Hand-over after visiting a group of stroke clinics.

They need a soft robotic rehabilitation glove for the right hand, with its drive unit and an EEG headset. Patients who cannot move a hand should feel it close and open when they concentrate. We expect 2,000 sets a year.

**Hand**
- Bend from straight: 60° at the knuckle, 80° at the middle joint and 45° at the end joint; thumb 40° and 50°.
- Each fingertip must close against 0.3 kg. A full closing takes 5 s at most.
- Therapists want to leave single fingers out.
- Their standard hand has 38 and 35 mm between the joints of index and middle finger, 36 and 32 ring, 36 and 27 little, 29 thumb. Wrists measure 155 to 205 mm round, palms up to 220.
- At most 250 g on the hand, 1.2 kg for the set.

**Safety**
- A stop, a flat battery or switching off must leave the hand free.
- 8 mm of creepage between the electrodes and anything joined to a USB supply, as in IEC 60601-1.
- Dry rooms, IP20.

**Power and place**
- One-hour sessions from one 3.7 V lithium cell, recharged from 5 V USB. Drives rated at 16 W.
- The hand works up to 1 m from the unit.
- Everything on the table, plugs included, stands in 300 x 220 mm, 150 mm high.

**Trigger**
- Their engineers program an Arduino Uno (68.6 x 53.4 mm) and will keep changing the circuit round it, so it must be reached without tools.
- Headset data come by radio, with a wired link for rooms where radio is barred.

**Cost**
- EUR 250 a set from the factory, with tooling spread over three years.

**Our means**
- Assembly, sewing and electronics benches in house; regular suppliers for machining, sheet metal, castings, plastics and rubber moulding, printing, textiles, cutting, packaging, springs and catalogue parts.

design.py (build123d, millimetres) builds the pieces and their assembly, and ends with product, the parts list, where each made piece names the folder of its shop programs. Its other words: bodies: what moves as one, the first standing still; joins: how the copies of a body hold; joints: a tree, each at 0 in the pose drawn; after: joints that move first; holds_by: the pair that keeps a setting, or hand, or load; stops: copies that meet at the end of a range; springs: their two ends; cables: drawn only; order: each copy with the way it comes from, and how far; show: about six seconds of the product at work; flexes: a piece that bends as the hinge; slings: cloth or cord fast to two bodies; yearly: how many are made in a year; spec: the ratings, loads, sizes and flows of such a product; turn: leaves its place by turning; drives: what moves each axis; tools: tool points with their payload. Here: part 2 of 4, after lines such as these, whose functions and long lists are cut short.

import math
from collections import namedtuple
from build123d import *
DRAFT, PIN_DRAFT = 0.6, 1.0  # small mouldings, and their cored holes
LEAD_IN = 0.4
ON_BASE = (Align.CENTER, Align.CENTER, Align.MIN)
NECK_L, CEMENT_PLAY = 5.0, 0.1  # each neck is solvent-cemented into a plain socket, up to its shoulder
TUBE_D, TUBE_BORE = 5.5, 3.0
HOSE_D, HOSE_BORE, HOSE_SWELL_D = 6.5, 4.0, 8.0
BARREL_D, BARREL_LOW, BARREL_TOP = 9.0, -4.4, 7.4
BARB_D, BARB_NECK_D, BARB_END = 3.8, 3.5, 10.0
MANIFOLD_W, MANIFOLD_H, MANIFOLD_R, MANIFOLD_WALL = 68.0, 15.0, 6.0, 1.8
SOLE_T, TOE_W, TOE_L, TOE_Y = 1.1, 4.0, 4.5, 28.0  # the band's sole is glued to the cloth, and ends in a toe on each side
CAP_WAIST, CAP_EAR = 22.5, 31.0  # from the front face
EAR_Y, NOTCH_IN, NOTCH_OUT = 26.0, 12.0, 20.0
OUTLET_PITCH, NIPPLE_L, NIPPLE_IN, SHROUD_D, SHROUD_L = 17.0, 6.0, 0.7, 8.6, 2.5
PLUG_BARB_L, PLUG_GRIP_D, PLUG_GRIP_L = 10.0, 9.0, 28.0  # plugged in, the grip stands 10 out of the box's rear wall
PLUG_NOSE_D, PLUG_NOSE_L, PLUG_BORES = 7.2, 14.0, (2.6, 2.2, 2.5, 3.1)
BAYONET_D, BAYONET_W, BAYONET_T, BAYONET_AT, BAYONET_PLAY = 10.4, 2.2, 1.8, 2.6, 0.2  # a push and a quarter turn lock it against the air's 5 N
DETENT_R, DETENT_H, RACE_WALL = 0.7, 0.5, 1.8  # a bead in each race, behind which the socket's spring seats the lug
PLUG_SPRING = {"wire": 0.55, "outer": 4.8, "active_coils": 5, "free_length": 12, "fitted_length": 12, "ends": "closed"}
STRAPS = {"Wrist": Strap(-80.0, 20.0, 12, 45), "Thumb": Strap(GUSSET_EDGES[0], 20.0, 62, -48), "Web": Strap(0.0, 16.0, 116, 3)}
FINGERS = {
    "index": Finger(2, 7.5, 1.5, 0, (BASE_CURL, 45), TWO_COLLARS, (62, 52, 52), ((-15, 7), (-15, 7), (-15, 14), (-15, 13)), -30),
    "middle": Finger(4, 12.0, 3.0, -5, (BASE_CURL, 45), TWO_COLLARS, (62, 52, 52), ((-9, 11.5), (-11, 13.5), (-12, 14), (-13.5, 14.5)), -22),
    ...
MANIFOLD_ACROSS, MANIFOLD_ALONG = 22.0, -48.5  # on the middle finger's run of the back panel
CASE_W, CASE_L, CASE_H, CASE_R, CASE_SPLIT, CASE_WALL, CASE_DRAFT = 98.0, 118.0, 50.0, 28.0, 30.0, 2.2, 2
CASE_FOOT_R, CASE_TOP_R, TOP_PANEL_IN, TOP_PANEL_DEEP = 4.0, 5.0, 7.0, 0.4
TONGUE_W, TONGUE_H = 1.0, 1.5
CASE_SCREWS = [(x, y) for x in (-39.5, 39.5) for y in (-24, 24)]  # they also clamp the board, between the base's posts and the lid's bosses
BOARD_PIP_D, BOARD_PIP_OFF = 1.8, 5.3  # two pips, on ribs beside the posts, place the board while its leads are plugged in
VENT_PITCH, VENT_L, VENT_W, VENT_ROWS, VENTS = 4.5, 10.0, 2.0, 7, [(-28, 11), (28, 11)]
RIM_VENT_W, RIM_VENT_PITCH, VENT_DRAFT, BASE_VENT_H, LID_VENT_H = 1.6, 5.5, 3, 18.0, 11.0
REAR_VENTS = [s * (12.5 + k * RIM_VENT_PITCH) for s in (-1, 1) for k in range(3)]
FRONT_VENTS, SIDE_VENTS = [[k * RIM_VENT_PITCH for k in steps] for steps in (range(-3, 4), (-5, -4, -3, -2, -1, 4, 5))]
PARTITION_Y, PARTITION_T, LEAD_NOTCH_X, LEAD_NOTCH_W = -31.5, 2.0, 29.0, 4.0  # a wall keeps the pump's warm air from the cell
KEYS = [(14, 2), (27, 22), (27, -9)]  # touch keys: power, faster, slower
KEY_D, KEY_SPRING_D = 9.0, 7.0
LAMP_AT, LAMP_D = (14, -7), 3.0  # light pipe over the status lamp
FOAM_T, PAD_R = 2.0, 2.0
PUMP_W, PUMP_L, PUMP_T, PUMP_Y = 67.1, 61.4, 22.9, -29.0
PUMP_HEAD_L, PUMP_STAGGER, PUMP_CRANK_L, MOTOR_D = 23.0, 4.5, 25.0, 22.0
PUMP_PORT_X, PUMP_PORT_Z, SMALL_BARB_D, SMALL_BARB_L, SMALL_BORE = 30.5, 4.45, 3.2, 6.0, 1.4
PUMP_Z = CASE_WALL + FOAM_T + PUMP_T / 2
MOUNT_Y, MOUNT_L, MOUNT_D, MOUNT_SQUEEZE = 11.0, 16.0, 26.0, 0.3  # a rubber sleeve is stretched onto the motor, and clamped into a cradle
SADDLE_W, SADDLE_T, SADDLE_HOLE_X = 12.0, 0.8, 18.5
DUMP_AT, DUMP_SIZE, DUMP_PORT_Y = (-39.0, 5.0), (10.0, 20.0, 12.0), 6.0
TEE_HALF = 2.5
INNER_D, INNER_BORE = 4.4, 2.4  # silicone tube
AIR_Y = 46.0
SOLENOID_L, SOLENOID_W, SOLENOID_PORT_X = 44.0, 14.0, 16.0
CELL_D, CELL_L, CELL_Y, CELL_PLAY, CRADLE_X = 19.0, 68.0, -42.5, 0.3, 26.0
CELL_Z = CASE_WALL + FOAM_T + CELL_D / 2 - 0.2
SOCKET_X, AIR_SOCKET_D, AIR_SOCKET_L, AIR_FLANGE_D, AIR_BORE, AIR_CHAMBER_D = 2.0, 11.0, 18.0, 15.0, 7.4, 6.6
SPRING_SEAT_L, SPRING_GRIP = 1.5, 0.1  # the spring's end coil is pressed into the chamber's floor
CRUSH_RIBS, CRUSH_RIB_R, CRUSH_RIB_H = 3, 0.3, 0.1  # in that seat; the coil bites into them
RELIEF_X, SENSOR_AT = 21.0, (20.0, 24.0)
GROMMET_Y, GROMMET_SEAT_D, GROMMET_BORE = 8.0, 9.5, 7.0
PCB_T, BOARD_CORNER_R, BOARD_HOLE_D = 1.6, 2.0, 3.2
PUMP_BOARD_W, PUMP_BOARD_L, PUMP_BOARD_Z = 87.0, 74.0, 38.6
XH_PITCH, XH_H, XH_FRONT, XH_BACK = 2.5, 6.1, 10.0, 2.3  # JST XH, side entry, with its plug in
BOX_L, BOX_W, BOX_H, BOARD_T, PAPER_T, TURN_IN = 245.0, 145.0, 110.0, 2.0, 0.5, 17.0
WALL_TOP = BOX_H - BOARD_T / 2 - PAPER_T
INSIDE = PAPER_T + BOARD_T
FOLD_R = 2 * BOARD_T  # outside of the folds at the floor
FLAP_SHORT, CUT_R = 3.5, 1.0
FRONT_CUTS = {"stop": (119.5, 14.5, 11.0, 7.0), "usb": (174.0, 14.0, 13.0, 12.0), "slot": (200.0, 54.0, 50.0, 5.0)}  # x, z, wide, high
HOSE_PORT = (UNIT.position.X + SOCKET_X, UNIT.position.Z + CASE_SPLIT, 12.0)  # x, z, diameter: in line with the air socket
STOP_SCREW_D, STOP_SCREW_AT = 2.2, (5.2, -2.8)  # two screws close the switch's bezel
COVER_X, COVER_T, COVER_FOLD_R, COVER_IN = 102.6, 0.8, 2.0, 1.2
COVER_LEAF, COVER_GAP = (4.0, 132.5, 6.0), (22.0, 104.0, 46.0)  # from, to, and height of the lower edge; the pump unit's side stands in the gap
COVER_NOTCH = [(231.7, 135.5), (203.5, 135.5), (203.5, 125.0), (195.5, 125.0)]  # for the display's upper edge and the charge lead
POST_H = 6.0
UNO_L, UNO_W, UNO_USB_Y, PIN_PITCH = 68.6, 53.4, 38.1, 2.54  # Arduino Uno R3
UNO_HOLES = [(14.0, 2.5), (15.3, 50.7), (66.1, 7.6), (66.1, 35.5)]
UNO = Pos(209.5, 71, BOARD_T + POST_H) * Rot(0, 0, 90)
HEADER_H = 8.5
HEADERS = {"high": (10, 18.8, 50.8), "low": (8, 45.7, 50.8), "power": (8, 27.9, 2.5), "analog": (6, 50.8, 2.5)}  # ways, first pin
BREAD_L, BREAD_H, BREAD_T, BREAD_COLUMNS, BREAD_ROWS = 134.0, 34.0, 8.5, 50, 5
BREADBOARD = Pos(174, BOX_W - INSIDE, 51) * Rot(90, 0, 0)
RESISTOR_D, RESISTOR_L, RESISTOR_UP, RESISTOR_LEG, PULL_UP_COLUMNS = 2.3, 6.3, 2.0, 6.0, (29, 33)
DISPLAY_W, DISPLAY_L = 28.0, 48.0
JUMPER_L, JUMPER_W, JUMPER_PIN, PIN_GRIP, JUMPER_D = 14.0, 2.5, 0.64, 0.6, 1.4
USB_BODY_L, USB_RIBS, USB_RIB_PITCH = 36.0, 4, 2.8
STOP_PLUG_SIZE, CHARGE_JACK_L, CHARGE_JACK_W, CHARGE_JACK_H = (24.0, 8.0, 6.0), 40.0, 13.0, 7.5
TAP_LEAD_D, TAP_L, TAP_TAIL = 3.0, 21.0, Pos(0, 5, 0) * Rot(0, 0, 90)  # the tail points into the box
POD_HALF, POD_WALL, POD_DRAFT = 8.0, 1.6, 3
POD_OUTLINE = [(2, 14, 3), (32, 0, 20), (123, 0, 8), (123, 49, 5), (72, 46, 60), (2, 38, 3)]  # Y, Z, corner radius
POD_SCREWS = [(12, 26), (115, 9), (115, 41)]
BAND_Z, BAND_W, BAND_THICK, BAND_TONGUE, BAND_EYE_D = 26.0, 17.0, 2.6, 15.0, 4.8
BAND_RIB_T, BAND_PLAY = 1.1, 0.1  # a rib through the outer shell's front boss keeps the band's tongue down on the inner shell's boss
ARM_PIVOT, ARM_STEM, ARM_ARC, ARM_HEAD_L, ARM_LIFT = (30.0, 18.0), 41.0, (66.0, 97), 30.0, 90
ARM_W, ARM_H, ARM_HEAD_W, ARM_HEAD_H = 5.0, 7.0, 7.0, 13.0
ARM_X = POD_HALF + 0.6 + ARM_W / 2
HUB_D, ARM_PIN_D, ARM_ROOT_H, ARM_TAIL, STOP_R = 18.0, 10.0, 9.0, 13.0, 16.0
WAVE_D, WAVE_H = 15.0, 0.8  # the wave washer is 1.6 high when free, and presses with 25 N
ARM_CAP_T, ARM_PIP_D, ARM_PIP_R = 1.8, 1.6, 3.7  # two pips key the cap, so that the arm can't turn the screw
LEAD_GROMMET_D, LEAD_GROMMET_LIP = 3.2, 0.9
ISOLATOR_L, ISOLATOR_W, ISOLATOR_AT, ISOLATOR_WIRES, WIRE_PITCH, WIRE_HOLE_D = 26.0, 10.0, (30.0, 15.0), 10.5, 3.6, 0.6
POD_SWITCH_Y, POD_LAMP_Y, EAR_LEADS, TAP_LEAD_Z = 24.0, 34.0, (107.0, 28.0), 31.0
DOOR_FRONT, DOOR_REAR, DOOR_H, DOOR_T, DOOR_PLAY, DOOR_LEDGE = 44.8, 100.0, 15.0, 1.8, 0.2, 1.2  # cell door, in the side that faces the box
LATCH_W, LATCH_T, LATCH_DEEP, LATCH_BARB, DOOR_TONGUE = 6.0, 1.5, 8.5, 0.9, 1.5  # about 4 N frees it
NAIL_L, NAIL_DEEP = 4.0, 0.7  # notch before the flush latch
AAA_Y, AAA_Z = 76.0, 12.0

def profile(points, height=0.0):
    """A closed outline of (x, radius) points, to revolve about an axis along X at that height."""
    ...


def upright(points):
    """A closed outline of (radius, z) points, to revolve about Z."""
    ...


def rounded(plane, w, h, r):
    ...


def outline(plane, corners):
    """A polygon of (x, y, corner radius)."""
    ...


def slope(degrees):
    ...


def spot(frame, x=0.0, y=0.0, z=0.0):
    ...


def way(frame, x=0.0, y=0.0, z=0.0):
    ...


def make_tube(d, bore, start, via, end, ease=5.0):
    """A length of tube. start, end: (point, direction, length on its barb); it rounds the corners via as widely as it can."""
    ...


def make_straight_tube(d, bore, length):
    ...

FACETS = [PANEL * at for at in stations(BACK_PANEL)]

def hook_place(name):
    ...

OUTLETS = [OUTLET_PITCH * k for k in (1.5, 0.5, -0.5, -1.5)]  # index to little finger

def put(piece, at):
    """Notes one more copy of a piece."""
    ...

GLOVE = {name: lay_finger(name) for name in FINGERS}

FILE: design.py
HOOKS = {name: put(f"Hook patch {s.wide:g}", hook_place(name)) for name, s in STRAPS.items()}
MANIFOLD = FACETS[4] * Pos(MANIFOLD_ACROSS, MANIFOLD_ALONG, MANIFOLD_H / 2 + SOLE_T + 0.25) * Rot(0, 0, 90)
HOSE_PLUG = Pos(269, -31.5, PLUG_GRIP_D / 2) * Rot(0, 0, 25) * Rot(90, 0, 0)
THUMB_LOOP = [(188, -96, 40), (201, -100, 30), (208, -123, 20), (198, -143, 23), (191, -164, 40)]
HOSE_WAY = [
    (139, -63, 43), (127, -46, 49), (112, -33, 57), (91, -28, 71), (71, -26, 87), (55, -18, 103), (46, -2, 114.6), (46, 21, 122), (54, 49, 129), (73, 83, 132), (97, 120, 128), (119, 143, 119),
    (135, 158, 98), (138, 175, 55), (115, 192, 14), (70, 194, 3.4), (10, 180, 3.4), (-40, 153, 3.4), (-81, 132, 3.4), (-113, 111, 3.4), (-137, 78, 3.4), (-147, 32, 3.4), (-138, -4, 3.4),
    (-114, -43, 3.4), (-80, -72, 3.4), (-32, -91, 3.4), (11, -97, 3.4), (53, -97, 3.4), (92, -89, 3.4), (126, -78, 3.4), (165, -71, 3.4), (219, -54, 3.5),
]


def make_branch_tube(name):
    valve = GLOVE[name]["valve"].at
    end = (spot(valve, -BARREL_D / 2), way(valve, 1), BARB_END - BARREL_D / 2)
    if name == "thumb":
        return make_tube(TUBE_D, TUBE_BORE, (spot(MANIFOLD, -CAP_EAR, EAR_Y), way(MANIFOLD, -1), NIPPLE_L), THUMB_LOOP, end)
    return make_tube(TUBE_D, TUBE_BORE, (spot(MANIFOLD, 0, OUTLETS[list(FINGERS).index(name)]), way(MANIFOLD, 1), NIPPLE_L), [], end, 4)


def make_hose():
    """It swells over the plug's barb."""
    plain, swollen = HOSE_D / 2 - 0.3, HOSE_SWELL_D / 2
    with BuildPart() as p:
        add(make_tube(HOSE_D, HOSE_BORE, (spot(MANIFOLD, -CAP_EAR, -EAR_Y), way(MANIFOLD, -1), NIPPLE_L), HOSE_WAY, (spot(HOSE_PLUG), way(HOSE_PLUG, 1), PLUG_BARB_L)))
        revolve(HOSE_PLUG * profile([(-PLUG_BARB_L - 3, plain), (2 - PLUG_BARB_L, swollen), (0, swollen), (0, plain)]), Axis(HOSE_PLUG.position, way(HOSE_PLUG, 1)))
    return p.part


# ================================================================ standard parts
TAPPING = {"2.2x6.5": (2.2, 6.5, 4.2, 1.8), "2.9x9.5": (2.9, 9.5, 5.5, 2.4)}  # thread, length, head across, head high


def make_screw(size):
    d, length, head, high = TAPPING[size]
    with BuildPart() as p:
        revolve(upright([(0, -length), (0.1 * d, -length), (d / 2, 0.8 * d - length), (d / 2, 0), (head / 2, 0), (head / 2, 0.58 * high), (0.33 * head, high), (0, high)]), Axis.Z)
        with Locations((0, 0, high)):
            for turn in (0, 90):
                Box(0.5 * head, 0.5, high, rotation=(0, 0, turn), mode=Mode.SUBTRACT)
    return p.part


def make_ring(outer, bore, high):
    with BuildPart() as p:
        with BuildSketch():
            Circle(outer / 2)
            if bore:
                Circle(bore / 2, mode=Mode.SUBTRACT)
        extrude(amount=high)
    return p.part


def make_spring(spring):
    return make_ring(spring["outer"], spring["outer"] - 2 * spring["wire"], spring["fitted_length"])


def make_foot():
    with BuildPart() as p:
        revolve(upright([(0, -3), (4.2, -3), (5, 0), (0, 0)]), Axis.Z)
    return p.part


def make_pad(size):
    with BuildPart() as p:
        extrude(rounded(Plane.XY, *size, PAD_R), FOAM_T)
    return p.part


def make_bare_board(corners, holes):
    """holes: (x, y, diameter)."""
    with BuildPart() as p:
        extrude(outline(Plane.XY, [(x, y, BOARD_CORNER_R) for x, y in corners]), PCB_T, dir=(0, 0, 1))
        for x, y, d in holes:
            with Locations((x, y)):
                Hole(d / 2)
    return p.part


def make_plug(ways, pitch=XH_PITCH, high=XH_H, front=XH_FRONT, back=XH_BACK):
    """JST XH or PH socket with its keyed plug in; the mouth faces +X."""
    wide = pitch * (ways + 1)
    with BuildPart() as p:
        with Locations((-back, 0, 0)):
            Box(back + front - 1, wide, high, align=(Align.MIN, Align.CENTER, Align.MIN))
        with Locations((front - 1, 0, 1)):
            Box(1, wide - 1, high - 2, align=(Align.MIN, Align.CENTER, Align.MIN))
    return p.part


def make_cell_plug():
    """XT30 socket with its plug in; the mouth faces +X."""
    with BuildPart() as p:
        with Locations((-2, 0, 0)):
            Box(XH_FRONT + 9, 10, 5.2, align=(Align.MIN, Align.CENTER, Align.MIN))
        chamfer(p.edges().filter_by(Axis.X).group_by(Axis.Y)[0], 1.2)
    return p.part


# ================================================================ pump unit
def case_section(z, inset=0.0):
    inset += abs(z - CASE_SPLIT) * slope(CASE_DRAFT)
    return rounded(Plane.XY.offset(z), CASE_W - 2 * inset, CASE_L - 2 * inset, CASE_R - inset)


def make_case_form(lid, inset):
    """The solid form of one half of the case, that far inside its skin."""
    end, edge = (CASE_H - inset, CASE_TOP_R) if lid else (inset, CASE_FOOT_R)
    with BuildPart() as p:
        extrude(case_section(CASE_SPLIT, inset), abs(end - CASE_SPLIT), dir=(0, 0, 1 if lid else -1), taper=CASE_DRAFT)
        fillet(p.faces().sort_by(Axis.Z)[-1 if lid else 0].edges(), edge - inset)
    return p.part


def make_tongue(play):
    """The lip that sets the lid on the base."""
    with BuildPart() as p:
        extrude(case_section(CASE_SPLIT, CASE_WALL - TONGUE_W - play), TONGUE_H + play, taper=5)
    return p.part


def make_case_ports():
    """The split holes for the air socket, six-sided so that it can't turn, and for the grommet."""
    with BuildPart() as p:
        with BuildSketch(Plane((SOCKET_X, CASE_L / 2, CASE_SPLIT), x_dir=(1, 0, 0), z_dir=(0, 1, 0))):
            RegularPolygon(AIR_SOCKET_D / 2 + 0.15, 6, major_radius=False)
        extrude(amount=1.5 * CASE_WALL, both=True)
        with Locations((CASE_W / 2, GROMMET_Y, CASE_SPLIT)):
            Cylinder(GROMMET_SEAT_D / 2, 3 * CASE_WALL, rotation=(0, 90, 0))
    return p.part


def make_post(x, y, z0, z1, d0, d1):
    with BuildPart() as p:
        with Locations((x, y, min(z0, z1))):
            Cone(*((d0 / 2, d1 / 2) if z0 < z1 else (d1 / 2, d0 / 2)), abs(z1 - z0), align=ON_BASE)
    return p.part


def make_rib(x, y, z, w, l, high):
    with BuildPart() as p:
        with BuildSketch(Plane.XY.offset(z)):
            with Locations((x, y)):
                Rectangle(w, l)
        extrude(amount=high, taper=DRAFT)
    return p.part


SCREW_SEAT_Z = PUMP_BOARD_Z - CASE_WALL
BOARD_PIPS = [(x, y + math.copysign(BOARD_PIP_OFF, y)) for x, y in CASE_SCREWS if x * y > 0]
SADDLE_SCREWS = [(s * SADDLE_HOLE_X, MOUNT_Y) for s in (-1, 1)]
FLOOR_RIB = 1.3


def make_screw_wells():
    with BuildPart() as p:
        for x, y in CASE_SCREWS:
            add(make_post(x, y, 0, SCREW_SEAT_Z, 6.8, 6.0))
    return p.part


def make_rim_vents(lid):
    """Notches that widen towards the split."""
    places = [Pos(x, (CASE_L - CASE_WALL) / 2) for x in REAR_VENTS]
    if not lid:
        places += [Pos(x, (CASE_WALL - CASE_L) / 2) for x in FRONT_VENTS] + [Pos((CASE_W - CASE_WALL) / 2, y) * Rot(0, 0, 90) for y in SIDE_VENTS]
    with BuildPart() as p:
        with BuildSketch(Plane.XY.offset(CASE_SPLIT + (LID_VENT_H if lid else -BASE_VENT_H))):
            with Locations(*places):
                Rectangle(RIM_VENT_W, 2 * CASE_WALL)
        extrude(amount=LID_VENT_H if lid else BASE_VENT_H + TONGUE_H, dir=(0, 0, -1 if lid else 1), taper=-VENT_DRAFT)
    return p.part


def make_vents():
    """Slots in the base's floor, and the notches in its rim."""
    with BuildPart() as p:
        with BuildSketch():
            with Locations(*VENTS), GridLocations(0, VENT_PITCH, 1, VENT_ROWS):
                SlotOverall(VENT_L, VENT_W)
        extrude(amount=CASE_WALL, taper=-VENT_DRAFT)
        add(make_rim_vents(False))
    return p.part


def make_partition():
    """From wall to wall, and up to the board; the charge lead passes a notch."""
    low = CASE_SPLIT - 1
    with BuildPart() as p:
        add(make_rib(0, PARTITION_Y, 1, CASE_W, PARTITION_T, low - 1))
        add(make_case_form(False, CASE_WALL / 2), mode=Mode.INTERSECT)
        add(make_rib(0, PARTITION_Y, low, PUMP_BOARD_W, PARTITION_T - 2 * (low - 1) * slope(DRAFT), PUMP_BOARD_Z - 1 - low))
        with BuildSketch(Plane((LEAD_NOTCH_X, PARTITION_Y, low))):
            Rectangle(LEAD_NOTCH_W, 2 * PARTITION_T)
        extrude(amount=PUMP_BOARD_Z - low, taper=-VENT_DRAFT, mode=Mode.SUBTRACT)
    return p.part


def make_case_base():
    with BuildPart() as p:
        add(make_case_form(False, 0))
        add(make_tongue(0))
        add(make_case_form(False, CASE_WALL), mode=Mode.SUBTRACT)
        extrude(case_section(CASE_SPLIT, CASE_WALL), TONGUE_H, taper=-1, mode=Mode.SUBTRACT)
        for x, y in CASE_SCREWS:
            add(make_post(x, y, 1, PUMP_BOARD_Z, 9.6, 8.7))
        for x, y in BOARD_PIPS:
            add(make_rib(x, y, 1, BOARD_PIP_D + 1, 4, PUMP_BOARD_Z - 1))
            add(make_post(x, y, PUMP_BOARD_Z, PUMP_BOARD_Z + PCB_T - 0.2, BOARD_PIP_D, BOARD_PIP_D - 0.2))
        add(make_partition())
        add(make_rib(0, AIR_Y - SOLENOID_W / 2 - 1, 1, 20, FLOOR_RIB, 6))
        for s in (-1, 1):  # cradles for the cell and the motor
            add(make_rib(s * CRADLE_X, CELL_Y, 1, FLOOR_RIB, CELL_D + 2, 9))
            add(make_rib(0, MOUNT_Y + s * (SADDLE_W - FLOOR_RIB) / 2, 1, MOUNT_D, FLOOR_RIB, 8))
        with Locations((0, MOUNT_Y, PUMP_Z)):
            Cylinder(MOUNT_D / 2, MOUNT_L, rotation=(90, 0, 0), mode=Mode.SUBTRACT)
        for x, y in SADDLE_SCREWS:
            add(make_post(x, y, 1, PUMP_Z, 6.3, 5.9))
            add(make_post(x, y, PUMP_Z, CASE_WALL, 2.45, 2.15), mode=Mode.SUBTRACT)
        with Locations((0, CELL_Y, CELL_Z)):
            Cylinder(CELL_D / 2 + CELL_PLAY, CELL_L, rotation=(0, 90, 0), mode=Mode.SUBTRACT)
        add(make_screw_wells(), mode=Mode.SUBTRACT)
        with Locations(*[(x, y, PUMP_BOARD_Z) for x, y in CASE_SCREWS]):
            Cylinder(BOARD_HOLE_D / 2, 6, mode=Mode.SUBTRACT)
        add(make_vents(), mode=Mode.SUBTRACT)
        add(make_case_ports(), mode=Mode.SUBTRACT)
        with Locations((SOCKET_X, CASE_L / 2, CASE_SPLIT), (CASE_W / 2, GROMMET_Y, CASE_SPLIT)):
            Box(AIR_FLANGE_D + 1, AIR_FLANGE_D + 1, TONGUE_H, align=ON_BASE, mode=Mode.SUBTRACT)
    return p.part


def make_case_lid():
    top, board = CASE_H - 1.2, PUMP_BOARD_Z + PCB_T
    with BuildPart() as p:
        add(make_case_form(True, 0))
        add(make_case_form(True, CASE_WALL), mode=Mode.SUBTRACT)
        add(make_tongue(0.15), mode=Mode.SUBTRACT)
        for x, y in CASE_SCREWS:
            add(make_post(x, y, top, board, 6.2, 6.0))
            add(make_post(x, y, board, CASE_H - CASE_WALL - 0.2, 2.4, 2.2), mode=Mode.SUBTRACT)
        with Locations(LAMP_AT):
            Hole(LAMP_D / 2)
        for size in ((8, 1.7), (1.7, 8)):  # a cross post keeps the cell in its cradles
            with BuildSketch(Plane((0, CELL_Y, top), z_dir=(0, 0, -1))):
                Rectangle(*size)
            extrude(amount=top - CELL_Z - CELL_D / 2 - CELL_PLAY, taper=DRAFT)
        add(make_case_ports(), mode=Mode.SUBTRACT)
        add(make_rim_vents(True), mode=Mode.SUBTRACT)
        extrude(case_section(CASE_H - TOP_PANEL_DEEP, TOP_PANEL_IN), TOP_PANEL_DEEP, taper=-30, mode=Mode.SUBTRACT)
        for x, y in KEYS:  # a shallow dish marks each touch key
            add(make_post(x, y, CASE_H - TOP_PANEL_DEEP, CASE_H - TOP_PANEL_DEEP - 0.2, KEY_D, KEY_D - 1), mode=Mode.SUBTRACT)
    return p.part


def make_small_barb(at, plain=False):
    """For 2.4 mm bore tube, along X of the place given. A plain one takes the silencer."""
    r, half = SMALL_BARB_D / 2, SMALL_BARB_L / 2
    skin = [(-0.5, r), (SMALL_BARB_L - LEAD_IN, r)] if plain else [(-0.5, r - 0.2), (half, r - 0.2), (half, r)]
    with BuildPart() as p:
        revolve(profile([(-0.5, SMALL_BORE / 2), *skin, (SMALL_BARB_L, r - 0.2), (SMALL_BARB_L, SMALL_BORE / 2)]), Axis.X)
    return at * p.part


def facing(x, y, z, heading):
    return Pos(x, y, z) * (Rot(0, -90, 0) if heading == "up" else Rot(0, 0, heading))


PUMP_PORTS = {(s, level): facing(s * PUMP_PORT_X, PUMP_HEAD_L + PUMP_STAGGER * (s > 0), level * PUMP_PORT_Z, 90) for s in (-1, 1) for level in (-1, 1)}
SOLENOID_PORT_Z = PUMP_T / 2 - PUMP_PORT_Z
SOLENOID_PORTS = {
    -1: facing(-SOLENOID_PORT_X, -SOLENOID_W / 2, SOLENOID_PORT_Z, -90),
    1: facing(SOLENOID_PORT_X, -SOLENOID_W / 2, SOLENOID_PORT_Z, -90),
    "glove": facing(-SOLENOID_L / 2, 0, SOLENOID_W / 2, 180),
    "air": facing(SOLENOID_L / 2, 0, SOLENOID_W / 2, 0),
}
SIDE_PORT = CASE_L / 2 - AIR_Y
SOCKET_PORTS = {s: facing(s * AIR_SOCKET_D / 2, -SIDE_PORT, 0, 90 - 90 * s) for s in (-1, 1)} | {"sensor": facing(0, -AIR_SOCKET_L, 0, -90)}


def make_pump_head():
    with BuildPart() as p:
        for s in (-1, 1):
            with Locations((s * PUMP_W / 4, PUMP_STAGGER * (s > 0), 0)):
                Box(PUMP_W / 2, PUMP_HEAD_L, PUMP_T, align=(Align.CENTER, Align.MIN, Align.CENTER))
        Box(MOTOR_D + 2, PUMP_CRANK_L, PUMP_T, align=(Align.CENTER, Align.MIN, Align.CENTER))
        with Locations((0, PUMP_CRANK_L, 0)):
            Box(MOTOR_D + 2, PUMP_STAGGER, PUMP_T, align=(Align.CENTER, Align.MIN, Align.CENTER), mode=Mode.SUBTRACT)
        for at in PUMP_PORTS.values():
            add(make_small_barb(at))
    return p.part


def make_pump_motor():
    with BuildPart() as p:
        with BuildSketch(Plane.XZ.offset(-PUMP_CRANK_L)):
            Circle(MOTOR_D / 2)
        extrude(amount=PUMP_CRANK_L - PUMP_L)
        fillet(p.faces().sort_by(Axis.Y)[-1].edges(), 1)
    return p.part


def make_solenoid_valve():
    with BuildPart() as p:
        Box(SOLENOID_L, SOLENOID_W, SOLENOID_W, align=ON_BASE)
        with Locations((0, 0, SOLENOID_W)):  # coil
            Box(20, SOLENOID_W - 2, 3, align=ON_BASE)
        for name, at in SOLENOID_PORTS.items():
            add(make_small_barb(at, plain=name == "air"))
    return p.part


def make_motor_saddle():
    """Two-hole pipe saddle; Z = 0 is the motor's axis."""
    with BuildPart() as p:
        Cylinder(MOUNT_D / 2 + SADDLE_T, SADDLE_W, arc_size=180, rotation=(90, 0, 0), align=(Align.CENTER, Align.MIN, Align.CENTER))
        extrude(rounded(Plane.XY, 2 * SADDLE_HOLE_X + 9, SADDLE_W, 3), SADDLE_T)
        Cylinder(MOUNT_D / 2, SADDLE_W, rotation=(90, 0, 0), mode=Mode.SUBTRACT)
        with GridLocations(2 * SADDLE_HOLE_X, 0, 2, 1):
            Hole(BOARD_HOLE_D / 2)
    return p.part


DUMP_PORT = facing(0, DUMP_PORT_Y, DUMP_SIZE[2], "up")
TEE_PORTS = {name: Rot(0, 0, heading) * Pos(TEE_HALF, 0, 0) for name, heading in (("sensor", 0), ("socket", 90), ("dump", 180))}


def make_dump_valve():
    with BuildPart() as p:
        Box(*DUMP_SIZE, align=ON_BASE)
        add(make_small_barb(DUMP_PORT))
        with Locations((0, DUMP_SIZE[1] / 2, DUMP_SIZE[2] / 2)):  # its port to the air
            Cylinder(SMALL_BORE / 2, 4, rotation=(90, 0, 0), mode=Mode.SUBTRACT)
    return p.part


def make_tee():
    with BuildPart() as p:
        Box(2 * TEE_HALF, 2 * TEE_HALF, INNER_D)
        for at in TEE_PORTS.values():
            add(make_small_barb(at))
            with Locations(at * Rot(0, -90, 0)):
                Cylinder(SMALL_BORE / 2, TEE_HALF + 0.5, align=ON_BASE, mode=Mode.SUBTRACT)
    return p.part


def make_light_pipe():
    """Z = 0 is the lid's top; its shank is cemented into the hole."""
    r, long = (LAMP_D - CEMENT_PLAY) / 2, CASE_H - TOP_PANEL_DEEP - PUMP_BOARD_Z - PCB_T - 1.5
    with BuildPart() as p:
        revolve(upright([(0, -long), (r - LEAD_IN, -long), (r, LEAD_IN - long), (r, 0), (r + 0.5, 0), (r, 0.3), (0, 0.3)]), Axis.Z)
    return p.part


def make_silencer():
    with BuildPart() as p:
        revolve(profile([(0, SMALL_BARB_D / 2 - 0.04), (0, 4), (9, 4), (10, 3), (10, 0), (SMALL_BARB_L + 1, 0), (SMALL_BARB_L + 1, SMALL_BARB_D / 2 - 0.04)]), Axis.X)
    return p.part


def make_relief_valve():
    with BuildPart() as p:
        revolve(profile([(0, 0), (0, 4.5), (9, 4.5), (9, 3.5), (12, 3.5), (12, 0)]), Axis.X)
        add(make_small_barb(facing(0, 0, 0, 180)))
    return p.part


def make_pressure_sensor():
    with BuildPart() as p:
        Box(10, 10, 7, align=(Align.MIN, Align.CENTER, Align.CENTER))
        add(make_small_barb(facing(0, 0, 0, 180)))
    return p.part


def make_battery():
    with BuildPart() as p:
        Cylinder(CELL_D / 2, CELL_L, rotation=(0, 90, 0))
        chamfer(p.edges().filter_by(GeomType.CIRCLE), 0.5)
    return p.part


AIR_MOUTH, AIR_MOUTH_D = 5.4, 8.2  # the mouth clears the O-ring
PLUG_FLOOR = AIR_MOUTH - PLUG_NOSE_L - 0.5
RACE_L = BAYONET_T + DETENT_H + BAYONET_PLAY
RACE_FLOOR, CHAMBER_FLOOR = AIR_MOUTH - RACE_WALL - RACE_L, 2 - AIR_SOCKET_L
RACE_R, RACE_STOP = BAYONET_D / 2 + BAYONET_PLAY, BAYONET_W / 2 + BAYONET_PLAY


def make_socket_room(reach=0.0):
    """The plug's bore, and the two ways in for its lugs; reach runs them on past the mouth."""
    mouth, bore, chamber, front = AIR_MOUTH_D / 2, AIR_BORE / 2, AIR_CHAMBER_D / 2, AIR_MOUTH + reach
    seat = (PLUG_SPRING["outer"] - SPRING_GRIP) / 2
    steps = [(mouth + LEAD_IN, AIR_MOUTH), (mouth, AIR_MOUTH - LEAD_IN), (mouth - 0.05, RACE_FLOOR), (bore + 0.1, RACE_FLOOR - 1.2), (bore, PLUG_FLOOR), (chamber, PLUG_FLOOR),
             (chamber - 0.1, CHAMBER_FLOOR + SPRING_SEAT_L + LEAD_IN), (seat + SPRING_SEAT_L * slope(DRAFT), CHAMBER_FLOOR + SPRING_SEAT_L), (seat, CHAMBER_FLOOR)]
    with BuildPart() as p:
        revolve(profile([(0, front), *[(mouth + LEAD_IN, front)] * bool(reach), *steps, (0, CHAMBER_FLOOR)]), Axis.Y)
        with BuildSketch(Plane((0, CHAMBER_FLOOR, 0), x_dir=(0, 0, 1), z_dir=(0, 1, 0))):
            with PolarLocations(seat + CRUSH_RIB_R - CRUSH_RIB_H, CRUSH_RIBS):
                Circle(CRUSH_RIB_R)
        extrude(amount=SPRING_SEAT_L - LEAD_IN, taper=PIN_DRAFT, mode=Mode.SUBTRACT)
        with BuildSketch(Plane((0, RACE_FLOOR, 0), x_dir=(1, 0, 0), z_dir=(0, 1, 0))):
            Rectangle(2 * RACE_R, 2 * RACE_STOP)
        extrude(amount=front - RACE_FLOOR, taper=-DRAFT)
    return p.part


def make_air_socket():
    """Its mouth faces +Y; Y = 0 is the outside of the case."""
    r, flange, seat = AIR_SOCKET_D / 2, AIR_FLANGE_D / 2, -CASE_WALL - 0.4
    with BuildPart() as p:
        collar = [(0, AIR_MOUTH), (flange - 0.4, AIR_MOUTH), (flange, AIR_MOUTH - 0.4), (flange, 0.2), (r - 0.5, 0.1), (r - 0.5, seat), (flange, seat - 0.1), (flange, seat - 1.4), (r, seat - 1.5)]
        revolve(profile(collar + [(r, 2.5 - AIR_SOCKET_L), (r - 2.5, -AIR_SOCKET_L), (0, -AIR_SOCKET_L)]), Axis.Y)
        with BuildSketch(Plane((0, seat - 0.5, 0), x_dir=(1, 0, 0), z_dir=(0, 1, 0))):
            RegularPolygon(r, 6, major_radius=False)
        extrude(amount=1 - seat)
        for at in SOCKET_PORTS.values():
            add(make_small_barb(at))
        for turn in (0, 180):  # each lug's race is a window whose far side is its stop
            with BuildSketch(Plane(Rot(0, turn, 0) * Pos(-RACE_STOP, RACE_FLOOR, 0))):
                Rectangle(RACE_STOP + RACE_R, RACE_L, align=Align.MIN)
            extrude(amount=flange, taper=-PIN_DRAFT, mode=Mode.SUBTRACT)
            with Locations(Rot(0, turn, 0) * Pos(RACE_STOP + 0.6, RACE_FLOOR + RACE_L + DETENT_R - DETENT_H, AIR_BORE / 2 - 1)):
                Cone(DETENT_R + 0.03, DETENT_R - 0.04, flange - AIR_BORE / 2, align=ON_BASE)
        add(make_socket_room(), mode=Mode.SUBTRACT)
        with Locations((0, -SIDE_PORT, 0)):
            Cylinder(SMALL_BORE / 2, AIR_SOCKET_D + 1, rotation=(0, 90, 0), mode=Mode.SUBTRACT)
        with Locations((0, -AIR_SOCKET_L, 0)):
            Cylinder(SMALL_BORE / 2, 6, rotation=(90, 0, 0), mode=Mode.SUBTRACT)
    return p.part


def make_grommet():
    r, bore, seat = GROMMET_SEAT_D / 2, GROMMET_BORE / 2, -CASE_WALL - 0.3
    with BuildPart() as p:
        revolve(profile([(1.5, bore), (1.5, r + 1), (0, r + 1.5), (0, r), (seat, r), (seat, r + 1.5), (seat - 1.5, r + 1), (seat - 1.5, bore)]), Axis.X)
    return p.part


def make_cable_tie():
    """Drawn tight round the leads behind the grommet, so that no pull reaches their plugs."""
    with BuildPart() as p:
        add(make_ring(GROMMET_BORE + 1.8, GROMMET_BORE - 0.2, 2.5))
        with Locations((GROMMET_BORE / 2 + 0.5, 0, 1.25)):
            Box(3.5, 4.5, 4, align=(Align.MIN, Align.CENTER, Align.CENTER))
    return p.part


FLOOR = CASE_WALL + FOAM_T
PUMP = Pos(0, PUMP_Y, PUMP_Z)
SOLENOID = Pos(0, AIR_Y, FLOOR)
CELL = Pos(0, CELL_Y, CELL_Z)
AIR_SOCKET = Pos(SOCKET_X, CASE_L / 2, CASE_SPLIT)
RELIEF = Pos(RELIEF_X, AIR_Y, CASE_SPLIT)
SENSOR = Pos(*SENSOR_AT, CASE_SPLIT)
GROMMET = Pos(CASE_W / 2, GROMMET_Y, CASE_SPLIT)
PUMP_BOARD = Pos(0, 0, PUMP_BOARD_Z)
DUMP = Pos(*DUMP_AT, FLOOR)
TEE = Pos(SOCKET_X, SENSOR_AT[1], CASE_SPLIT)
MOUNT = Pos(0, MOUNT_Y, PUMP_Z)
PADS = {"Pump foam": (62.0, 22.0), "Foam tape": (42.0, 12.0), "Dump valve tape": DUMP_SIZE[:2], "Isolator tape": (14.0, ISOLATOR_W)}
KEY_SPRING_L = CASE_H - CASE_WALL - PUMP_BOARD_Z - PCB_T
LINK_Y, LINK_Z = PUMP_Y + PUMP_L + 3.2, PUMP_Z + PUMP_PORT_Z
OUTLET_Z = FLOOR + SOLENOID_W / 2  # the outlet tube rises from the valve's end to the air socket in one half circle
OUTLET_X = -SOLENOID_L / 2 - SMALL_BARB_L - (CASE_SPLIT - OUTLET_Z) / 2

# from port, corners, to port, ease
INNER_TUBES = {
    "Series tube": (PUMP * PUMP_PORTS[-1, 1], [(-PUMP_PORT_X, LINK_Y, LINK_Z), (PUMP_PORT_X, LINK_Y, LINK_Z)], PUMP * PUMP_PORTS[1, 1], 0),
    "Suction tube": (PUMP * PUMP_PORTS[-1, -1], [], SOLENOID * SOLENOID_PORTS[-1], 8),
    "Pressure tube": (PUMP * PUMP_PORTS[1, -1], [], SOLENOID * SOLENOID_PORTS[1], 7),
    "Outlet tube": (SOLENOID * SOLENOID_PORTS["glove"], [(OUTLET_X, AIR_Y, OUTLET_Z), (OUTLET_X, AIR_Y, CASE_SPLIT)], AIR_SOCKET * SOCKET_PORTS[-1], 0),
    "Dump tube": (DUMP * DUMP_PORT, [(DUMP_AT[0], DUMP_AT[1] + DUMP_PORT_Y, CASE_SPLIT), (-24, SENSOR_AT[1], CASE_SPLIT)], TEE * TEE_PORTS["dump"], 0),
}
# from port, to the root of the next barb
STRAIGHT_TUBES = {"Relief tube": (AIR_SOCKET * SOCKET_PORTS[1], RELIEF), "Tee tube": (AIR_SOCKET * SOCKET_PORTS["sensor"], TEE * TEE_PORTS["socket"]), "Sensor tube": (TEE * TEE_PORTS["sensor"], SENSOR)}


def make_inner_tube(name):
    a, via, b, ease = INNER_TUBES[name]
    return make_tube(INNER_D, INNER_BORE, (a.position, way(a, 1), SMALL_BARB_L), via, (b.position, way(b, -1), SMALL_BARB_L), ease)


def make_short_tube(name):
    a, b = STRAIGHT_TUBES[name]
    return make_straight_tube(INNER_D, INNER_BORE, (b.position - a.position).length)


# ================================================================ box
# Each wall seen from outside: where its left end stands, its heading, and its length.
WALLS = [((0, 0), 0, BOX_L), ((BOX_L, 0), 90, BOX_W), ((BOX_L, BOX_W), 180, BOX_L), ((0, BOX_W), 270, BOX_W)]
FOLD_END = PAPER_T + FOLD_R + 0.5


def wall_corners(k):
    """A tray wall above its fold, as (along, up): the long walls cover the ends of the short ones."""
    length, end = WALLS[k][2], INSIDE + 0.3 if k % 2 else 2 * PAPER_T
    half = [(FOLD_END, FOLD_R), (FOLD_END, FOLD_R + 1), (end, FOLD_R + 3), (end, WALL_TOP)]
    return half + [(length - u, z) for u, z in reversed(half)]


def make_box_cuts():
    with BuildPart() as p:
        for x, z, w, h in FRONT_CUTS.values():
            extrude(rounded(Plane.XZ.shift_origin((x, 0, z)), w, h, CUT_R), 2 * INSIDE, both=True)
        with Locations((HOSE_PORT[0], BOX_W, HOSE_PORT[1])):
            Cylinder(HOSE_PORT[2] / 2, 4 * INSIDE, rotation=(90, 0, 0))
    return p.part


def make_box_tray():
    edge = PAPER_T + FOLD_R
    with BuildPart() as p:
        with BuildSketch():
            with Locations((BOX_L / 2, BOX_W / 2)):
                Rectangle(BOX_L - 2 * edge, BOX_W - 2 * FOLD_END)
                Rectangle(BOX_L - 2 * FOLD_END, BOX_W - 2 * edge)
        extrude(amount=BOARD_T)
        for k, (corner, heading, length) in enumerate(WALLS):
            at = Pos(*corner) * Rot(0, 0, heading)
            with BuildSketch(Plane(at * Pos(FOLD_END, edge, 0) * Plane.XZ.location)):
                Rectangle(length - 2 * FOLD_END, BOARD_T, align=Align.MIN)
            revolve(axis=Axis(spot(at, 0, edge, FOLD_R), way(at, -1)), revolution_arc=90)
            extrude(outline(Plane(at * Pos(0, PAPER_T, 0) * Plane.XZ.location), [(u, z, 0) for u, z in wall_corners(k)]), BOARD_T, dir=way(at, y=1))
        add(make_box_cuts(), mode=Mode.SUBTRACT)
    return p.part


WRAP_R, WRAP_SEAM = 2 * PAPER_T, (30.0, 30.4)  # the paper's ends butt on the rear wall, this far from its end at x = 0


def make_box_wrap():
    with BuildPart() as p:
        middle = Plane.XY.shift_origin((BOX_L / 2, BOX_W / 2))
        extrude(rounded(middle, BOX_L, BOX_W, WRAP_R), WALL_TOP)
        extrude(rounded(middle, BOX_L - 2 * PAPER_T, BOX_W - 2 * PAPER_T, WRAP_R - PAPER_T), WALL_TOP, mode=Mode.SUBTRACT)
        for corner, heading, length in WALLS:
            at = Pos(*corner) * Rot(0, 0, heading)
            with BuildSketch(Plane(at * Pos(FLAP_SHORT, 0, WALL_TOP))):
                Rectangle(length - 2 * FLAP_SHORT, PAPER_T, align=Align.MIN)
            revolve(axis=Axis(spot(at, 0, PAPER_T + BOARD_T / 2, WALL_TOP), way(at, -1)), revolution_arc=180)
            with Locations(at * Pos(FLAP_SHORT, INSIDE, BOX_H - TURN_IN)):
                Box(length - 2 * FLAP_SHORT, PAPER_T, WALL_TOP - BOX_H + TURN_IN, align=Align.MIN)
        with Locations((WRAP_SEAM[0], BOX_W - 2 * INSIDE, 0)):
            Box(WRAP_SEAM[1] - WRAP_SEAM[0], 3 * INSIDE, BOX_H + 1, align=Align.MIN, mode=Mode.SUBTRACT)
        add(make_box_cuts(), mode=Mode.SUBTRACT)
    return p.part


def make_circuit_cover():
    top, inner, right, rear = BOX_H + COVER_T, COVER_X + COVER_T, BOX_L - COVER_IN, BOX_W - COVER_IN
    (near, far, low), (gap_near, gap_far, gap_top) = COVER_LEAF, COVER_GAP
    edge, fold = COVER_X - 1, COVER_X + COVER_FOLD_R + 0.2
    plan = [(edge, near), (fold, near), (fold, COVER_IN), (BOX_L, COVER_IN), (BOX_L, rear), (COVER_NOTCH[0][0], rear), *COVER_NOTCH, (COVER_NOTCH[-1][0], rear), (fold, rear), (fold, far), (edge, far)]
    with BuildPart() as p:
        extrude(outline(Plane.XZ, [(COVER_X, low, 0), (COVER_X, top, COVER_FOLD_R), (right, top, 0), (right, BOX_H, 0), (inner, BOX_H, COVER_FOLD_R - COVER_T), (inner, low, 0)]), BOX_W, dir=(0, 1, 0))
        extrude(outline(Plane.XY, [(x, y, 0) for x, y in plan]), 2 * BOX_H, dir=(0, 0, 1), mode=Mode.INTERSECT)
        extrude(outline(Plane.YZ.offset(edge), [(gap_near, 0, 0), (gap_far, 0, 0), (gap_far, gap_top, CUT_R), (gap_near, gap_top, CUT_R)]), 3, dir=(1, 0, 0), mode=Mode.SUBTRACT)
    return p.part


def make_stop_switch():
    _, _, w, h = FRONT_CUTS["stop"]
    with BuildPart() as p:
        extrude(rounded(Plane.XY, w + 2, h + 2, 1), 1.2)
        extrude(rounded(Plane.XY, w, h, 1), -11)
        extrude(rounded(Plane.XY.offset(1.2), w - 3, h - 2, 1), 1.8, taper=15)
        with Locations(*[(s * STOP_SCREW_AT[0], s * STOP_SCREW_AT[1], 1.2) for s in (-1, 1)]):
            Cone(STOP_SCREW_D / 2, STOP_SCREW_D / 2 - 0.3, 0.8, align=ON_BASE)
            with Locations((0, 0, 0.4)):
                Box(STOP_SCREW_D, 0.4, 0.4, align=ON_BASE, mode=Mode.SUBTRACT)
    return p.part


def make_charge_jack():
    """In-line USB-C socket with its plug in: no 9 or 12 V adaptor fits it."""
    with BuildPart() as p:
        extrude(rounded(Plane.YZ, CHARGE_JACK_W, CHARGE_JACK_H, 3), -CHARGE_JACK_L / 2)
        extrude(rounded(Plane.YZ, CHARGE_JACK_W - 1, CHARGE_JACK_H - 1, 2.5), CHARGE_JACK_L / 2)
        chamfer([edge for end in (0, -1) for edge in p.faces().sort_by(Axis.X)[end].edges()], 1)
    return p.part


def make_board_post():
    """Self-adhesive nylon post; Z = 0 is the board's underside."""
    with BuildPart() as p:
        revolve(upright([(0, -POST_H), (4, -POST_H), (4, 1 - POST_H), (2.3, 1 - POST_H), (2.3, 0), (1.6, 0), (1.6, PCB_T), (1.9, PCB_T), (1, PCB_T + 2), (0, PCB_T + 2)]), Axis.Z)
    return p.part


def make_controller():
    with BuildPart() as p:
        extrude(outline(Plane.XY, [(0, 0, 1), (66, 0, 0), (66, 2.5, 0), (UNO_L, 5.1, 0), (UNO_L, 38.1, 0), (66, 40.6, 0), (66, 51.9, 0), (64.5, UNO_W, 0), (0, UNO_W, 1)]), PCB_T)
        with Locations(*UNO_HOLES):
            Hole(1.6)
        with Locations((18, 9.5, PCB_T), (25, 9.5, PCB_T)):  # capacitors
            Cylinder(3.15, 5.5, align=ON_BASE)
        with Locations((19, 26, PCB_T)):  # crystal
            Box(11, 4.5, 3.5, align=ON_BASE)
        with Locations((6, 49, PCB_T)):  # reset key
            Box(6, 6, 3.5, align=ON_BASE)
    return p.part


def make_block(*size):
    with BuildPart() as p:
        Box(*size, align=ON_BASE)
    return p.part


def make_usb_socket():
    with BuildPart() as p:
        Box(16, 12, 11, align=ON_BASE)
        with Locations((-8, 0, 5.5)):
            Box(18, 8, 7.1, mode=Mode.SUBTRACT)  # USB-B: its springs pinch the plug by 0.1
    return p.part


def make_usb_b_plug():
    with BuildPart() as p:
        Box(9, 8, 7.2, align=(Align.MIN, Align.CENTER, Align.CENTER))
        extrude(rounded(Plane.YZ, 12, 11, 2), -20)
        with Locations(Pos(-20, 0, 0) * Rot(0, -90, 0)):
            Cone(3.6, 2.6, 9, align=ON_BASE)
    return p.part


def make_usb_a_shell():
    """USB-A: 12 x 4.5."""
    with BuildPart() as p:
        Box(12, 12, 4.5, align=(Align.MAX, Align.CENTER, Align.CENTER))
        with Locations((-12, 0, 0.8)):
            Box(18, 11.3, 2.2, mode=Mode.SUBTRACT)
        with Locations((-6, -3, 2), (-6, 3, 2)):
            Box(2, 2.5, 2, mode=Mode.SUBTRACT)
    return p.part


def make_usb_a_body():
    with BuildPart() as p:
        extrude(outline(Plane.XY, [(0, -7, 1), (15, -7, 4), (21, -3.8, 0), (21, 3.8, 0), (15, 7, 4), (0, 7, 1)]), 4, both=True)
        with Locations(Pos(21, 0, 0) * Rot(0, 90, 0)):
            Cone(3.6, 2.6, USB_BODY_L - 21, align=ON_BASE)
        for k in range(1, USB_RIBS + 1):  # ribs of the bend guard
            x = USB_BODY_L - k * USB_RIB_PITCH
            revolve(profile([(x, 2.4), (x + 1, 2.4), (x + 1, 4), (x, 4)]), Axis.X, mode=Mode.SUBTRACT)
        for z in (-4, 4):  # sunk thumb grips
            extrude(rounded(Plane((8.5, 0, z)), 12, 10, 2), 0.4, both=True, mode=Mode.SUBTRACT)
    return p.part


def pin_holes(z, places):
    with BuildSketch(Plane.XY.offset(z)) as s:
        with Locations(*places):
            Rectangle(PIN_GRIP, PIN_GRIP)
    return s.sketch


def make_header(ways):
    """Socket strip; its first pin is at the origin."""
    with BuildPart() as p:
        with Locations(((ways - 1) * PIN_PITCH / 2, 0)):
            Box(ways * PIN_PITCH, JUMPER_W, HEADER_H, align=ON_BASE)
        extrude(pin_holes(HEADER_H, [(k * PIN_PITCH, 0) for k in range(ways)]), -6.5, mode=Mode.SUBTRACT)
    return p.part


def bread_hole(column, row):
    """Rows count from the middle channel, up or down."""
    return (column - (BREAD_COLUMNS - 1) / 2) * PIN_PITCH, math.copysign(abs(row) + 0.5, row) * PIN_PITCH


def make_breadboard():
    with BuildPart() as p:
        Box(BREAD_L, BREAD_H, BREAD_T, align=ON_BASE)
        with Locations((0, 0, BREAD_T)):
            Box(BREAD_L, 2.5, 4, mode=Mode.SUBTRACT)
        extrude(pin_holes(BREAD_T, [bread_hole(c, s * (r + 1)) for c in range(BREAD_COLUMNS) for r in range(BREAD_ROWS) for s in (-1, 1)]), -6.5, mode=Mode.SUBTRACT)
    return p.part


DISPLAY_PINS = [(DISPLAY_W / 2 - 3 - k * PIN_PITCH, 2.5 - DISPLAY_L / 2) for k in range(4)]
RADIO_PINS = [(-9.5 + k * PIN_PITCH, -5.5) for k in range(4)]


def make_module(w, l, face, pins):
    """A small board on foam tape, with what stands on it and a 4-way socket."""
    with BuildPart() as p:
        Box(w - 6, l - 6, 1, align=ON_BASE)
        extrude(rounded(Plane.XY.offset(1), w, l, 1.5), PCB_T)
        with Locations((0, 3, 1 + PCB_T)):
            Box(*face, align=ON_BASE)
        with Locations(((pins[0][0] + pins[-1][0]) / 2, pins[0][1], 1 + PCB_T)):
            Box(4 * PIN_PITCH, JUMPER_W, HEADER_H - 1 - PCB_T, align=ON_BASE)
        extrude(pin_holes(HEADER_H, pins), -6, mode=Mode.SUBTRACT)
        if l > w:
            with Locations((2.2 - w / 2, l / 2 - 2.2), (w / 2 - 2.2, l / 2 - 2.2)):
                Hole(1.2)
            with Locations((0, l / 2 - 2, 1 + PCB_T)):  # micro USB socket
                Box(7.5, 5.5, 2.6, align=ON_BASE)
    return p.part


def make_jumper_plug():
    with BuildPart() as p:
        Box(JUMPER_W, JUMPER_W, JUMPER_L, align=ON_BASE)
        with Locations((0, 0, -6)):
            Box(JUMPER_PIN, JUMPER_PIN, 6, align=ON_BASE)
    return p.part


def make_resistor():
    """Axial, with both leads bent down; the first enters its hole at the origin."""
    span = (PULL_UP_COLUMNS[1] - PULL_UP_COLUMNS[0]) * PIN_PITCH
    with BuildPart() as p:
        with BuildLine(Plane.XZ) as wire:
            FilletPolyline((0, -RESISTOR_LEG), (0, RESISTOR_UP), (span, RESISTOR_UP), (span, -RESISTOR_LEG), radius=RESISTOR_UP / 2)
        with BuildSketch(Plane.XY.offset(-RESISTOR_LEG)):
            Circle(JUMPER_PIN / 2)
        sweep(path=wire.wire())
        with Locations((span / 2, 0, RESISTOR_UP)):
            Cylinder(RESISTOR_D / 2, RESISTOR_L, rotation=(0, 90, 0))
    return p.part


def make_tape_joint():
    with BuildPart() as p:
        revolve(profile([(-14, 3), (-14, 4), (-8, 6.5), (2, 7), (10, 5.5), (14, 4), (14, 3)]), Axis.X)
    return p.part


def make_tap_socket():
    """Two-way socket of the headset's signal tap, taped into the slot with its mouth out; Y = 0 is the outside of the wall."""
    with BuildPart() as p:
        revolve(profile([(-1, 0), (-1, 2.2), (TAP_L - 8, 2.2), (TAP_L, 1.8), (TAP_L, 0)]), Axis.X)
    with BuildPart() as socket:
        add(TAP_TAIL * p.part)
        Box(5, 12, FRONT_CUTS["slot"][3] - 0.4)
        extrude(rounded(Plane.XZ, 12, 13, 1), 0.5)
    return socket.part


STOP_SWITCH = Pos(FRONT_CUTS["stop"][0], 0, FRONT_CUTS["stop"][1]) * Rot(90, 0, 0)
USB_B = UNO * Pos(-6.3, UNO_USB_Y, PCB_T + 5.5)
TAPE_JOINT = Pos(214, 83, 68) * Rot(0, 0, 45) * Rot(0, -35, 0)
TAP_SLOT = Pos(209, 0, FRONT_CUTS["slot"][1])
FREE_PIN = Pos(-186, 105, JUMPER_W / 2) * Rot(0, 0, -48) * Rot(0, 90, 0)


def uno_pin(header, k):
    _, x, y = HEADERS[header]
    return UNO * Pos(x + k * PIN_PITCH, y, PCB_T + HEADER_H)


def bread_pin(column, row):
    return BREADBOARD * Pos(*bread_hole(column, row), BREAD_T)


# ================================================================ headset
def pod_form(side, inset):
    """The solid form of one shell, that far inside its skin; side 1 is the outer shell."""
    with BuildPart() as p:
        with BuildSketch(Plane.YZ):
            add(outline(Plane.XY, POD_OUTLINE))
            if inset:
                offset(amount=-inset)
        extrude(amount=POD_HALF - inset, dir=(side, 0, 0), taper=POD_DRAFT)
        fillet(p.faces().sort_by(Axis.X)[-1 if side > 0 else 0].edges(), 2.4 - inset)
    return p.part


def make_peg(y, z, x0, x1, d0, d1):
    with BuildPart() as p:
        revolve(profile([(x0, y), (x0, y + d0 / 2), (x1, y + d1 / 2), (x1, y)], z), Axis((0, y, z), (1, 0, 0)))
    return p.part


POD_NOSE = POD_OUTLINE[0][0]
POD_SWITCH = Pos(0, POD_SWITCH_Y, 35)
POD_LAMP = Pos(0, POD_LAMP_Y, 37)
POD_SEAT_X, POD_WELL_X = -1.3, -2.8  # where the bosses meet, and where the screw heads bear


def make_pod_windows():
    """Split between both shells: band, the tap's lead beside it, switch knob and lamp."""
    with BuildPart() as p:
        for y, z, l, h, half in ((POD_NOSE + 1, BAND_Z, 6, BAND_W + 0.3, BAND_THICK / 2), (POD_NOSE + 1, TAP_LEAD_Z, 6, 1.8, 2.8), (POD_SWITCH_Y, 40, 7, 6, 1.8), (POD_LAMP_Y, 41, 2.4, 5, 1.2)):
            with BuildSketch(Plane.YZ):
                with Locations((y, z)):
                    Rectangle(l, h)
            extrude(amount=half, both=True, taper=5)
    return p.part


def make_pod_inner():
    wall = POD_WALL - POD_HALF
    with BuildPart() as p:
        add(pod_form(-1, 0))
        add(pod_form(-1, POD_WALL), mode=Mode.SUBTRACT)
        for y, z in POD_SCREWS:
            add(make_peg(y, z, wall - 0.5, POD_SEAT_X, 7.2, 7.0))
            add(make_peg(y, z, -POD_HALF, POD_WELL_X, 4.9, 4.7), mode=Mode.SUBTRACT)
            add(make_peg(y, z, -POD_HALF, 0, 2.5, 2.4), mode=Mode.SUBTRACT)
        add(make_peg(*EAR_LEADS, -POD_HALF, wall + 0.1, LEAD_GROMMET_D, LEAD_GROMMET_D + 0.1), mode=Mode.SUBTRACT)
        add(make_pod_windows(), mode=Mode.SUBTRACT)
    return p.part


ARM_PIN_END = ARM_X + ARM_W / 2 + WAVE_H
ARM_LEAD = (ARM_PIVOT[0] - 9.5, ARM_PIVOT[1] - 8)
DOOR_X = POD_HALF - DOOR_T


def make_arm_stop(inset):
    """One block for both ends: the arm's tail meets its underside, the raised stem its front."""
    near, clear = ARM_ROOT_H / 2, HUB_D / 2
    corners = [(near, clear), (clear, near), (STOP_R, near), (STOP_R, clear), (clear, STOP_R), (near, STOP_R)]
    start = POD_HALF - POD_WALL * (1 if inset else 0.5)
    with BuildPart() as p:
        with BuildSketch(Plane.YZ.offset(start)):
            add(outline(Plane.XY, [(ARM_PIVOT[0] + y, ARM_PIVOT[1] + z, 0) for y, z in corners]))
            if inset:
                offset(amount=-inset)
        extrude(amount=ARM_X + 1.5 - inset - start, taper=DRAFT)
    return p.part


def make_pivot_room():
    """Cores out the arm's pin round its screw boss, and the stop."""
    wall, top, (y, z) = POD_HALF - POD_WALL, ARM_PIN_END - POD_WALL, ARM_PIVOT
    with BuildPart() as p:
        revolve(profile([(wall - 0.1, y), (wall - 0.1, y + 3.55), (top, y + 3.45), (top, y + 2.3), (wall + 1, y + 2.2), (wall + 1, y)], z), Axis((0, y, z), (1, 0, 0)))
        add(make_arm_stop(1.4))
    return p.part


def door_section(x, front, rear, grow):
    return rounded(Plane.YZ.offset(x).shift_origin((x, (front + rear) / 2, AAA_Z)), rear - front, DOOR_H + 2 * grow, 1)


def make_door_way(x):
    """The door's opening, from that depth outwards."""
    with BuildPart() as p:
        extrude(door_section(x, DOOR_FRONT, DOOR_REAR, 0), POD_HALF - x, dir=(1, 0, 0))
    return p.part


def make_pod_outer():
    wall = POD_HALF - POD_WALL
    with BuildPart() as p:
        add(pod_form(1, 0))
        add(pod_form(1, POD_WALL), mode=Mode.SUBTRACT)
        with BuildSketch(Plane((wall + 0.5, POD_NOSE + POD_WALL, BAND_Z), x_dir=(0, 1, 0), z_dir=(-1, 0, 0))):
            Rectangle(BAND_TONGUE - POD_WALL, BAND_RIB_T, align=(Align.MIN, Align.CENTER))
        extrude(amount=wall + 0.5 - BAND_THICK / 2 - BAND_PLAY, taper=DRAFT)
        for y, z in POD_SCREWS:
            add(make_peg(y, z, wall + 0.5, POD_SEAT_X, 4.7, 4.4))
            add(make_peg(y, z, POD_SEAT_X, wall - 0.2, 1.85, 1.65), mode=Mode.SUBTRACT)
        with BuildPart(mode=Mode.PRIVATE) as ribs:  # they carry the pin's moment to the side walls
            with BuildSketch(Plane((wall + 0.5, ARM_PIVOT[0], 0), x_dir=(0, 1, 0), z_dir=(-1, 0, 0))):
                with GridLocations(ARM_PIN_D - 1.4, 0, 2, 1):
                    Rectangle(1.1, 100)
            extrude(amount=4, taper=DRAFT)
            add(pod_form(1, POD_WALL / 2), mode=Mode.INTERSECT)
        add(ribs.part)
        add(make_peg(*ARM_PIVOT, wall + 0.5, ARM_X - ARM_W / 2, HUB_D - 0.8, HUB_D - 1))
        add(make_peg(*ARM_PIVOT, POD_HALF, ARM_PIN_END, ARM_PIN_D, ARM_PIN_D - 0.15))
        for side in (-1, 1):
            add(make_peg(ARM_PIVOT[0] + side * ARM_PIP_R, ARM_PIVOT[1], ARM_PIN_END, ARM_PIN_END + ARM_CAP_T - 0.4, ARM_PIP_D, ARM_PIP_D - 0.1))
        add(make_arm_stop(0))
        add(make_pivot_room(), mode=Mode.SUBTRACT)
        add(make_peg(*ARM_PIVOT, ARM_PIN_END, wall, 1.95, 1.75), mode=Mode.SUBTRACT)
        add(make_peg(*ARM_LEAD, wall - 0.1, POD_HALF, 2.2, 2.0), mode=Mode.SUBTRACT)
        for side in (-1, 1):  # ledges for the door
            with Locations((DOOR_X - 1.1, (DOOR_FRONT + DOOR_REAR) / 2, AAA_Z + side * DOOR_H / 2)):
                Box(1.6, DOOR_REAR - DOOR_FRONT - 8, 2 * DOOR_LEDGE, align=(Align.MIN, Align.CENTER, Align.CENTER))
        add(make_door_way(DOOR_X), mode=Mode.SUBTRACT)
        notch = [(POD_HALF, DOOR_FRONT - NAIL_L, 0), (POD_HALF, DOOR_FRONT + 1, 0), (POD_HALF - NAIL_DEEP, DOOR_FRONT + 1, 0), (POD_HALF - NAIL_DEEP, DOOR_FRONT - 1, 0)]
        extrude(outline(Plane.XY.offset(AAA_Z), notch), LATCH_W / 2, both=True, mode=Mode.SUBTRACT)
        add(make_pod_windows(), mode=Mode.SUBTRACT)
    return p.part


LATCH_ROOT = DOOR_FRONT + 5.6


def make_latch_room(*corners):
    """The door's latch, with its draft; corners: its outline (x, y)."""
    with BuildPart() as p:
        extrude(outline(Plane.XY.offset(AAA_Z), [(x, y, 0) for x, y in corners]), LATCH_W, both=True)
        sides = [(x, AAA_Z + s * (LATCH_W / 2 - abs(x - DOOR_X) * slope(3)), 0) for s, xs in ((1, (-4, DOOR_X, 10)), (-1, (10, DOOR_X, -4))) for x in xs]
        extrude(outline(Plane.XZ, sides), -DOOR_REAR, mode=Mode.INTERSECT)
    return p.part


def make_cell_door():
    """A tongue at the rear; at the front a U-shaped spring with a barb, freed by a fingernail."""
    low, tab, front = DOOR_X - LATCH_DEEP, POD_HALF, DOOR_FRONT + DOOR_PLAY
    with BuildPart() as p:
        extrude(door_section(DOOR_X, LATCH_ROOT - LATCH_T, DOOR_REAR - DOOR_PLAY, -DOOR_PLAY), DOOR_T, dir=(1, 0, 0), taper=2)
        with Locations((DOOR_X, DOOR_REAR + DOOR_TONGUE, AAA_Z)):
            Box(1, 5, 8, align=(Align.MAX, Align.MAX, Align.CENTER))
        add(make_latch_room(
            (DOOR_X, LATCH_ROOT + 0.1), (low + 0.6, LATCH_ROOT - 0.1), (low, LATCH_ROOT - 0.7), (low, front + 1.4), (low + 0.6, front + 0.8), (DOOR_X - 3.2, front + 0.1), (DOOR_X - 0.3, DOOR_FRONT - LATCH_BARB),
            (DOOR_X, DOOR_FRONT - LATCH_BARB), (DOOR_X, front), (tab, front + 0.1), (tab, front + LATCH_T), (DOOR_X, front + LATCH_T + 0.1), (low + LATCH_T, front + LATCH_T + 0.9), (low + LATCH_T, LATCH_ROOT - LATCH_T - 0.1), (DOOR_X, LATCH_ROOT - LATCH_T)))
    return p.part
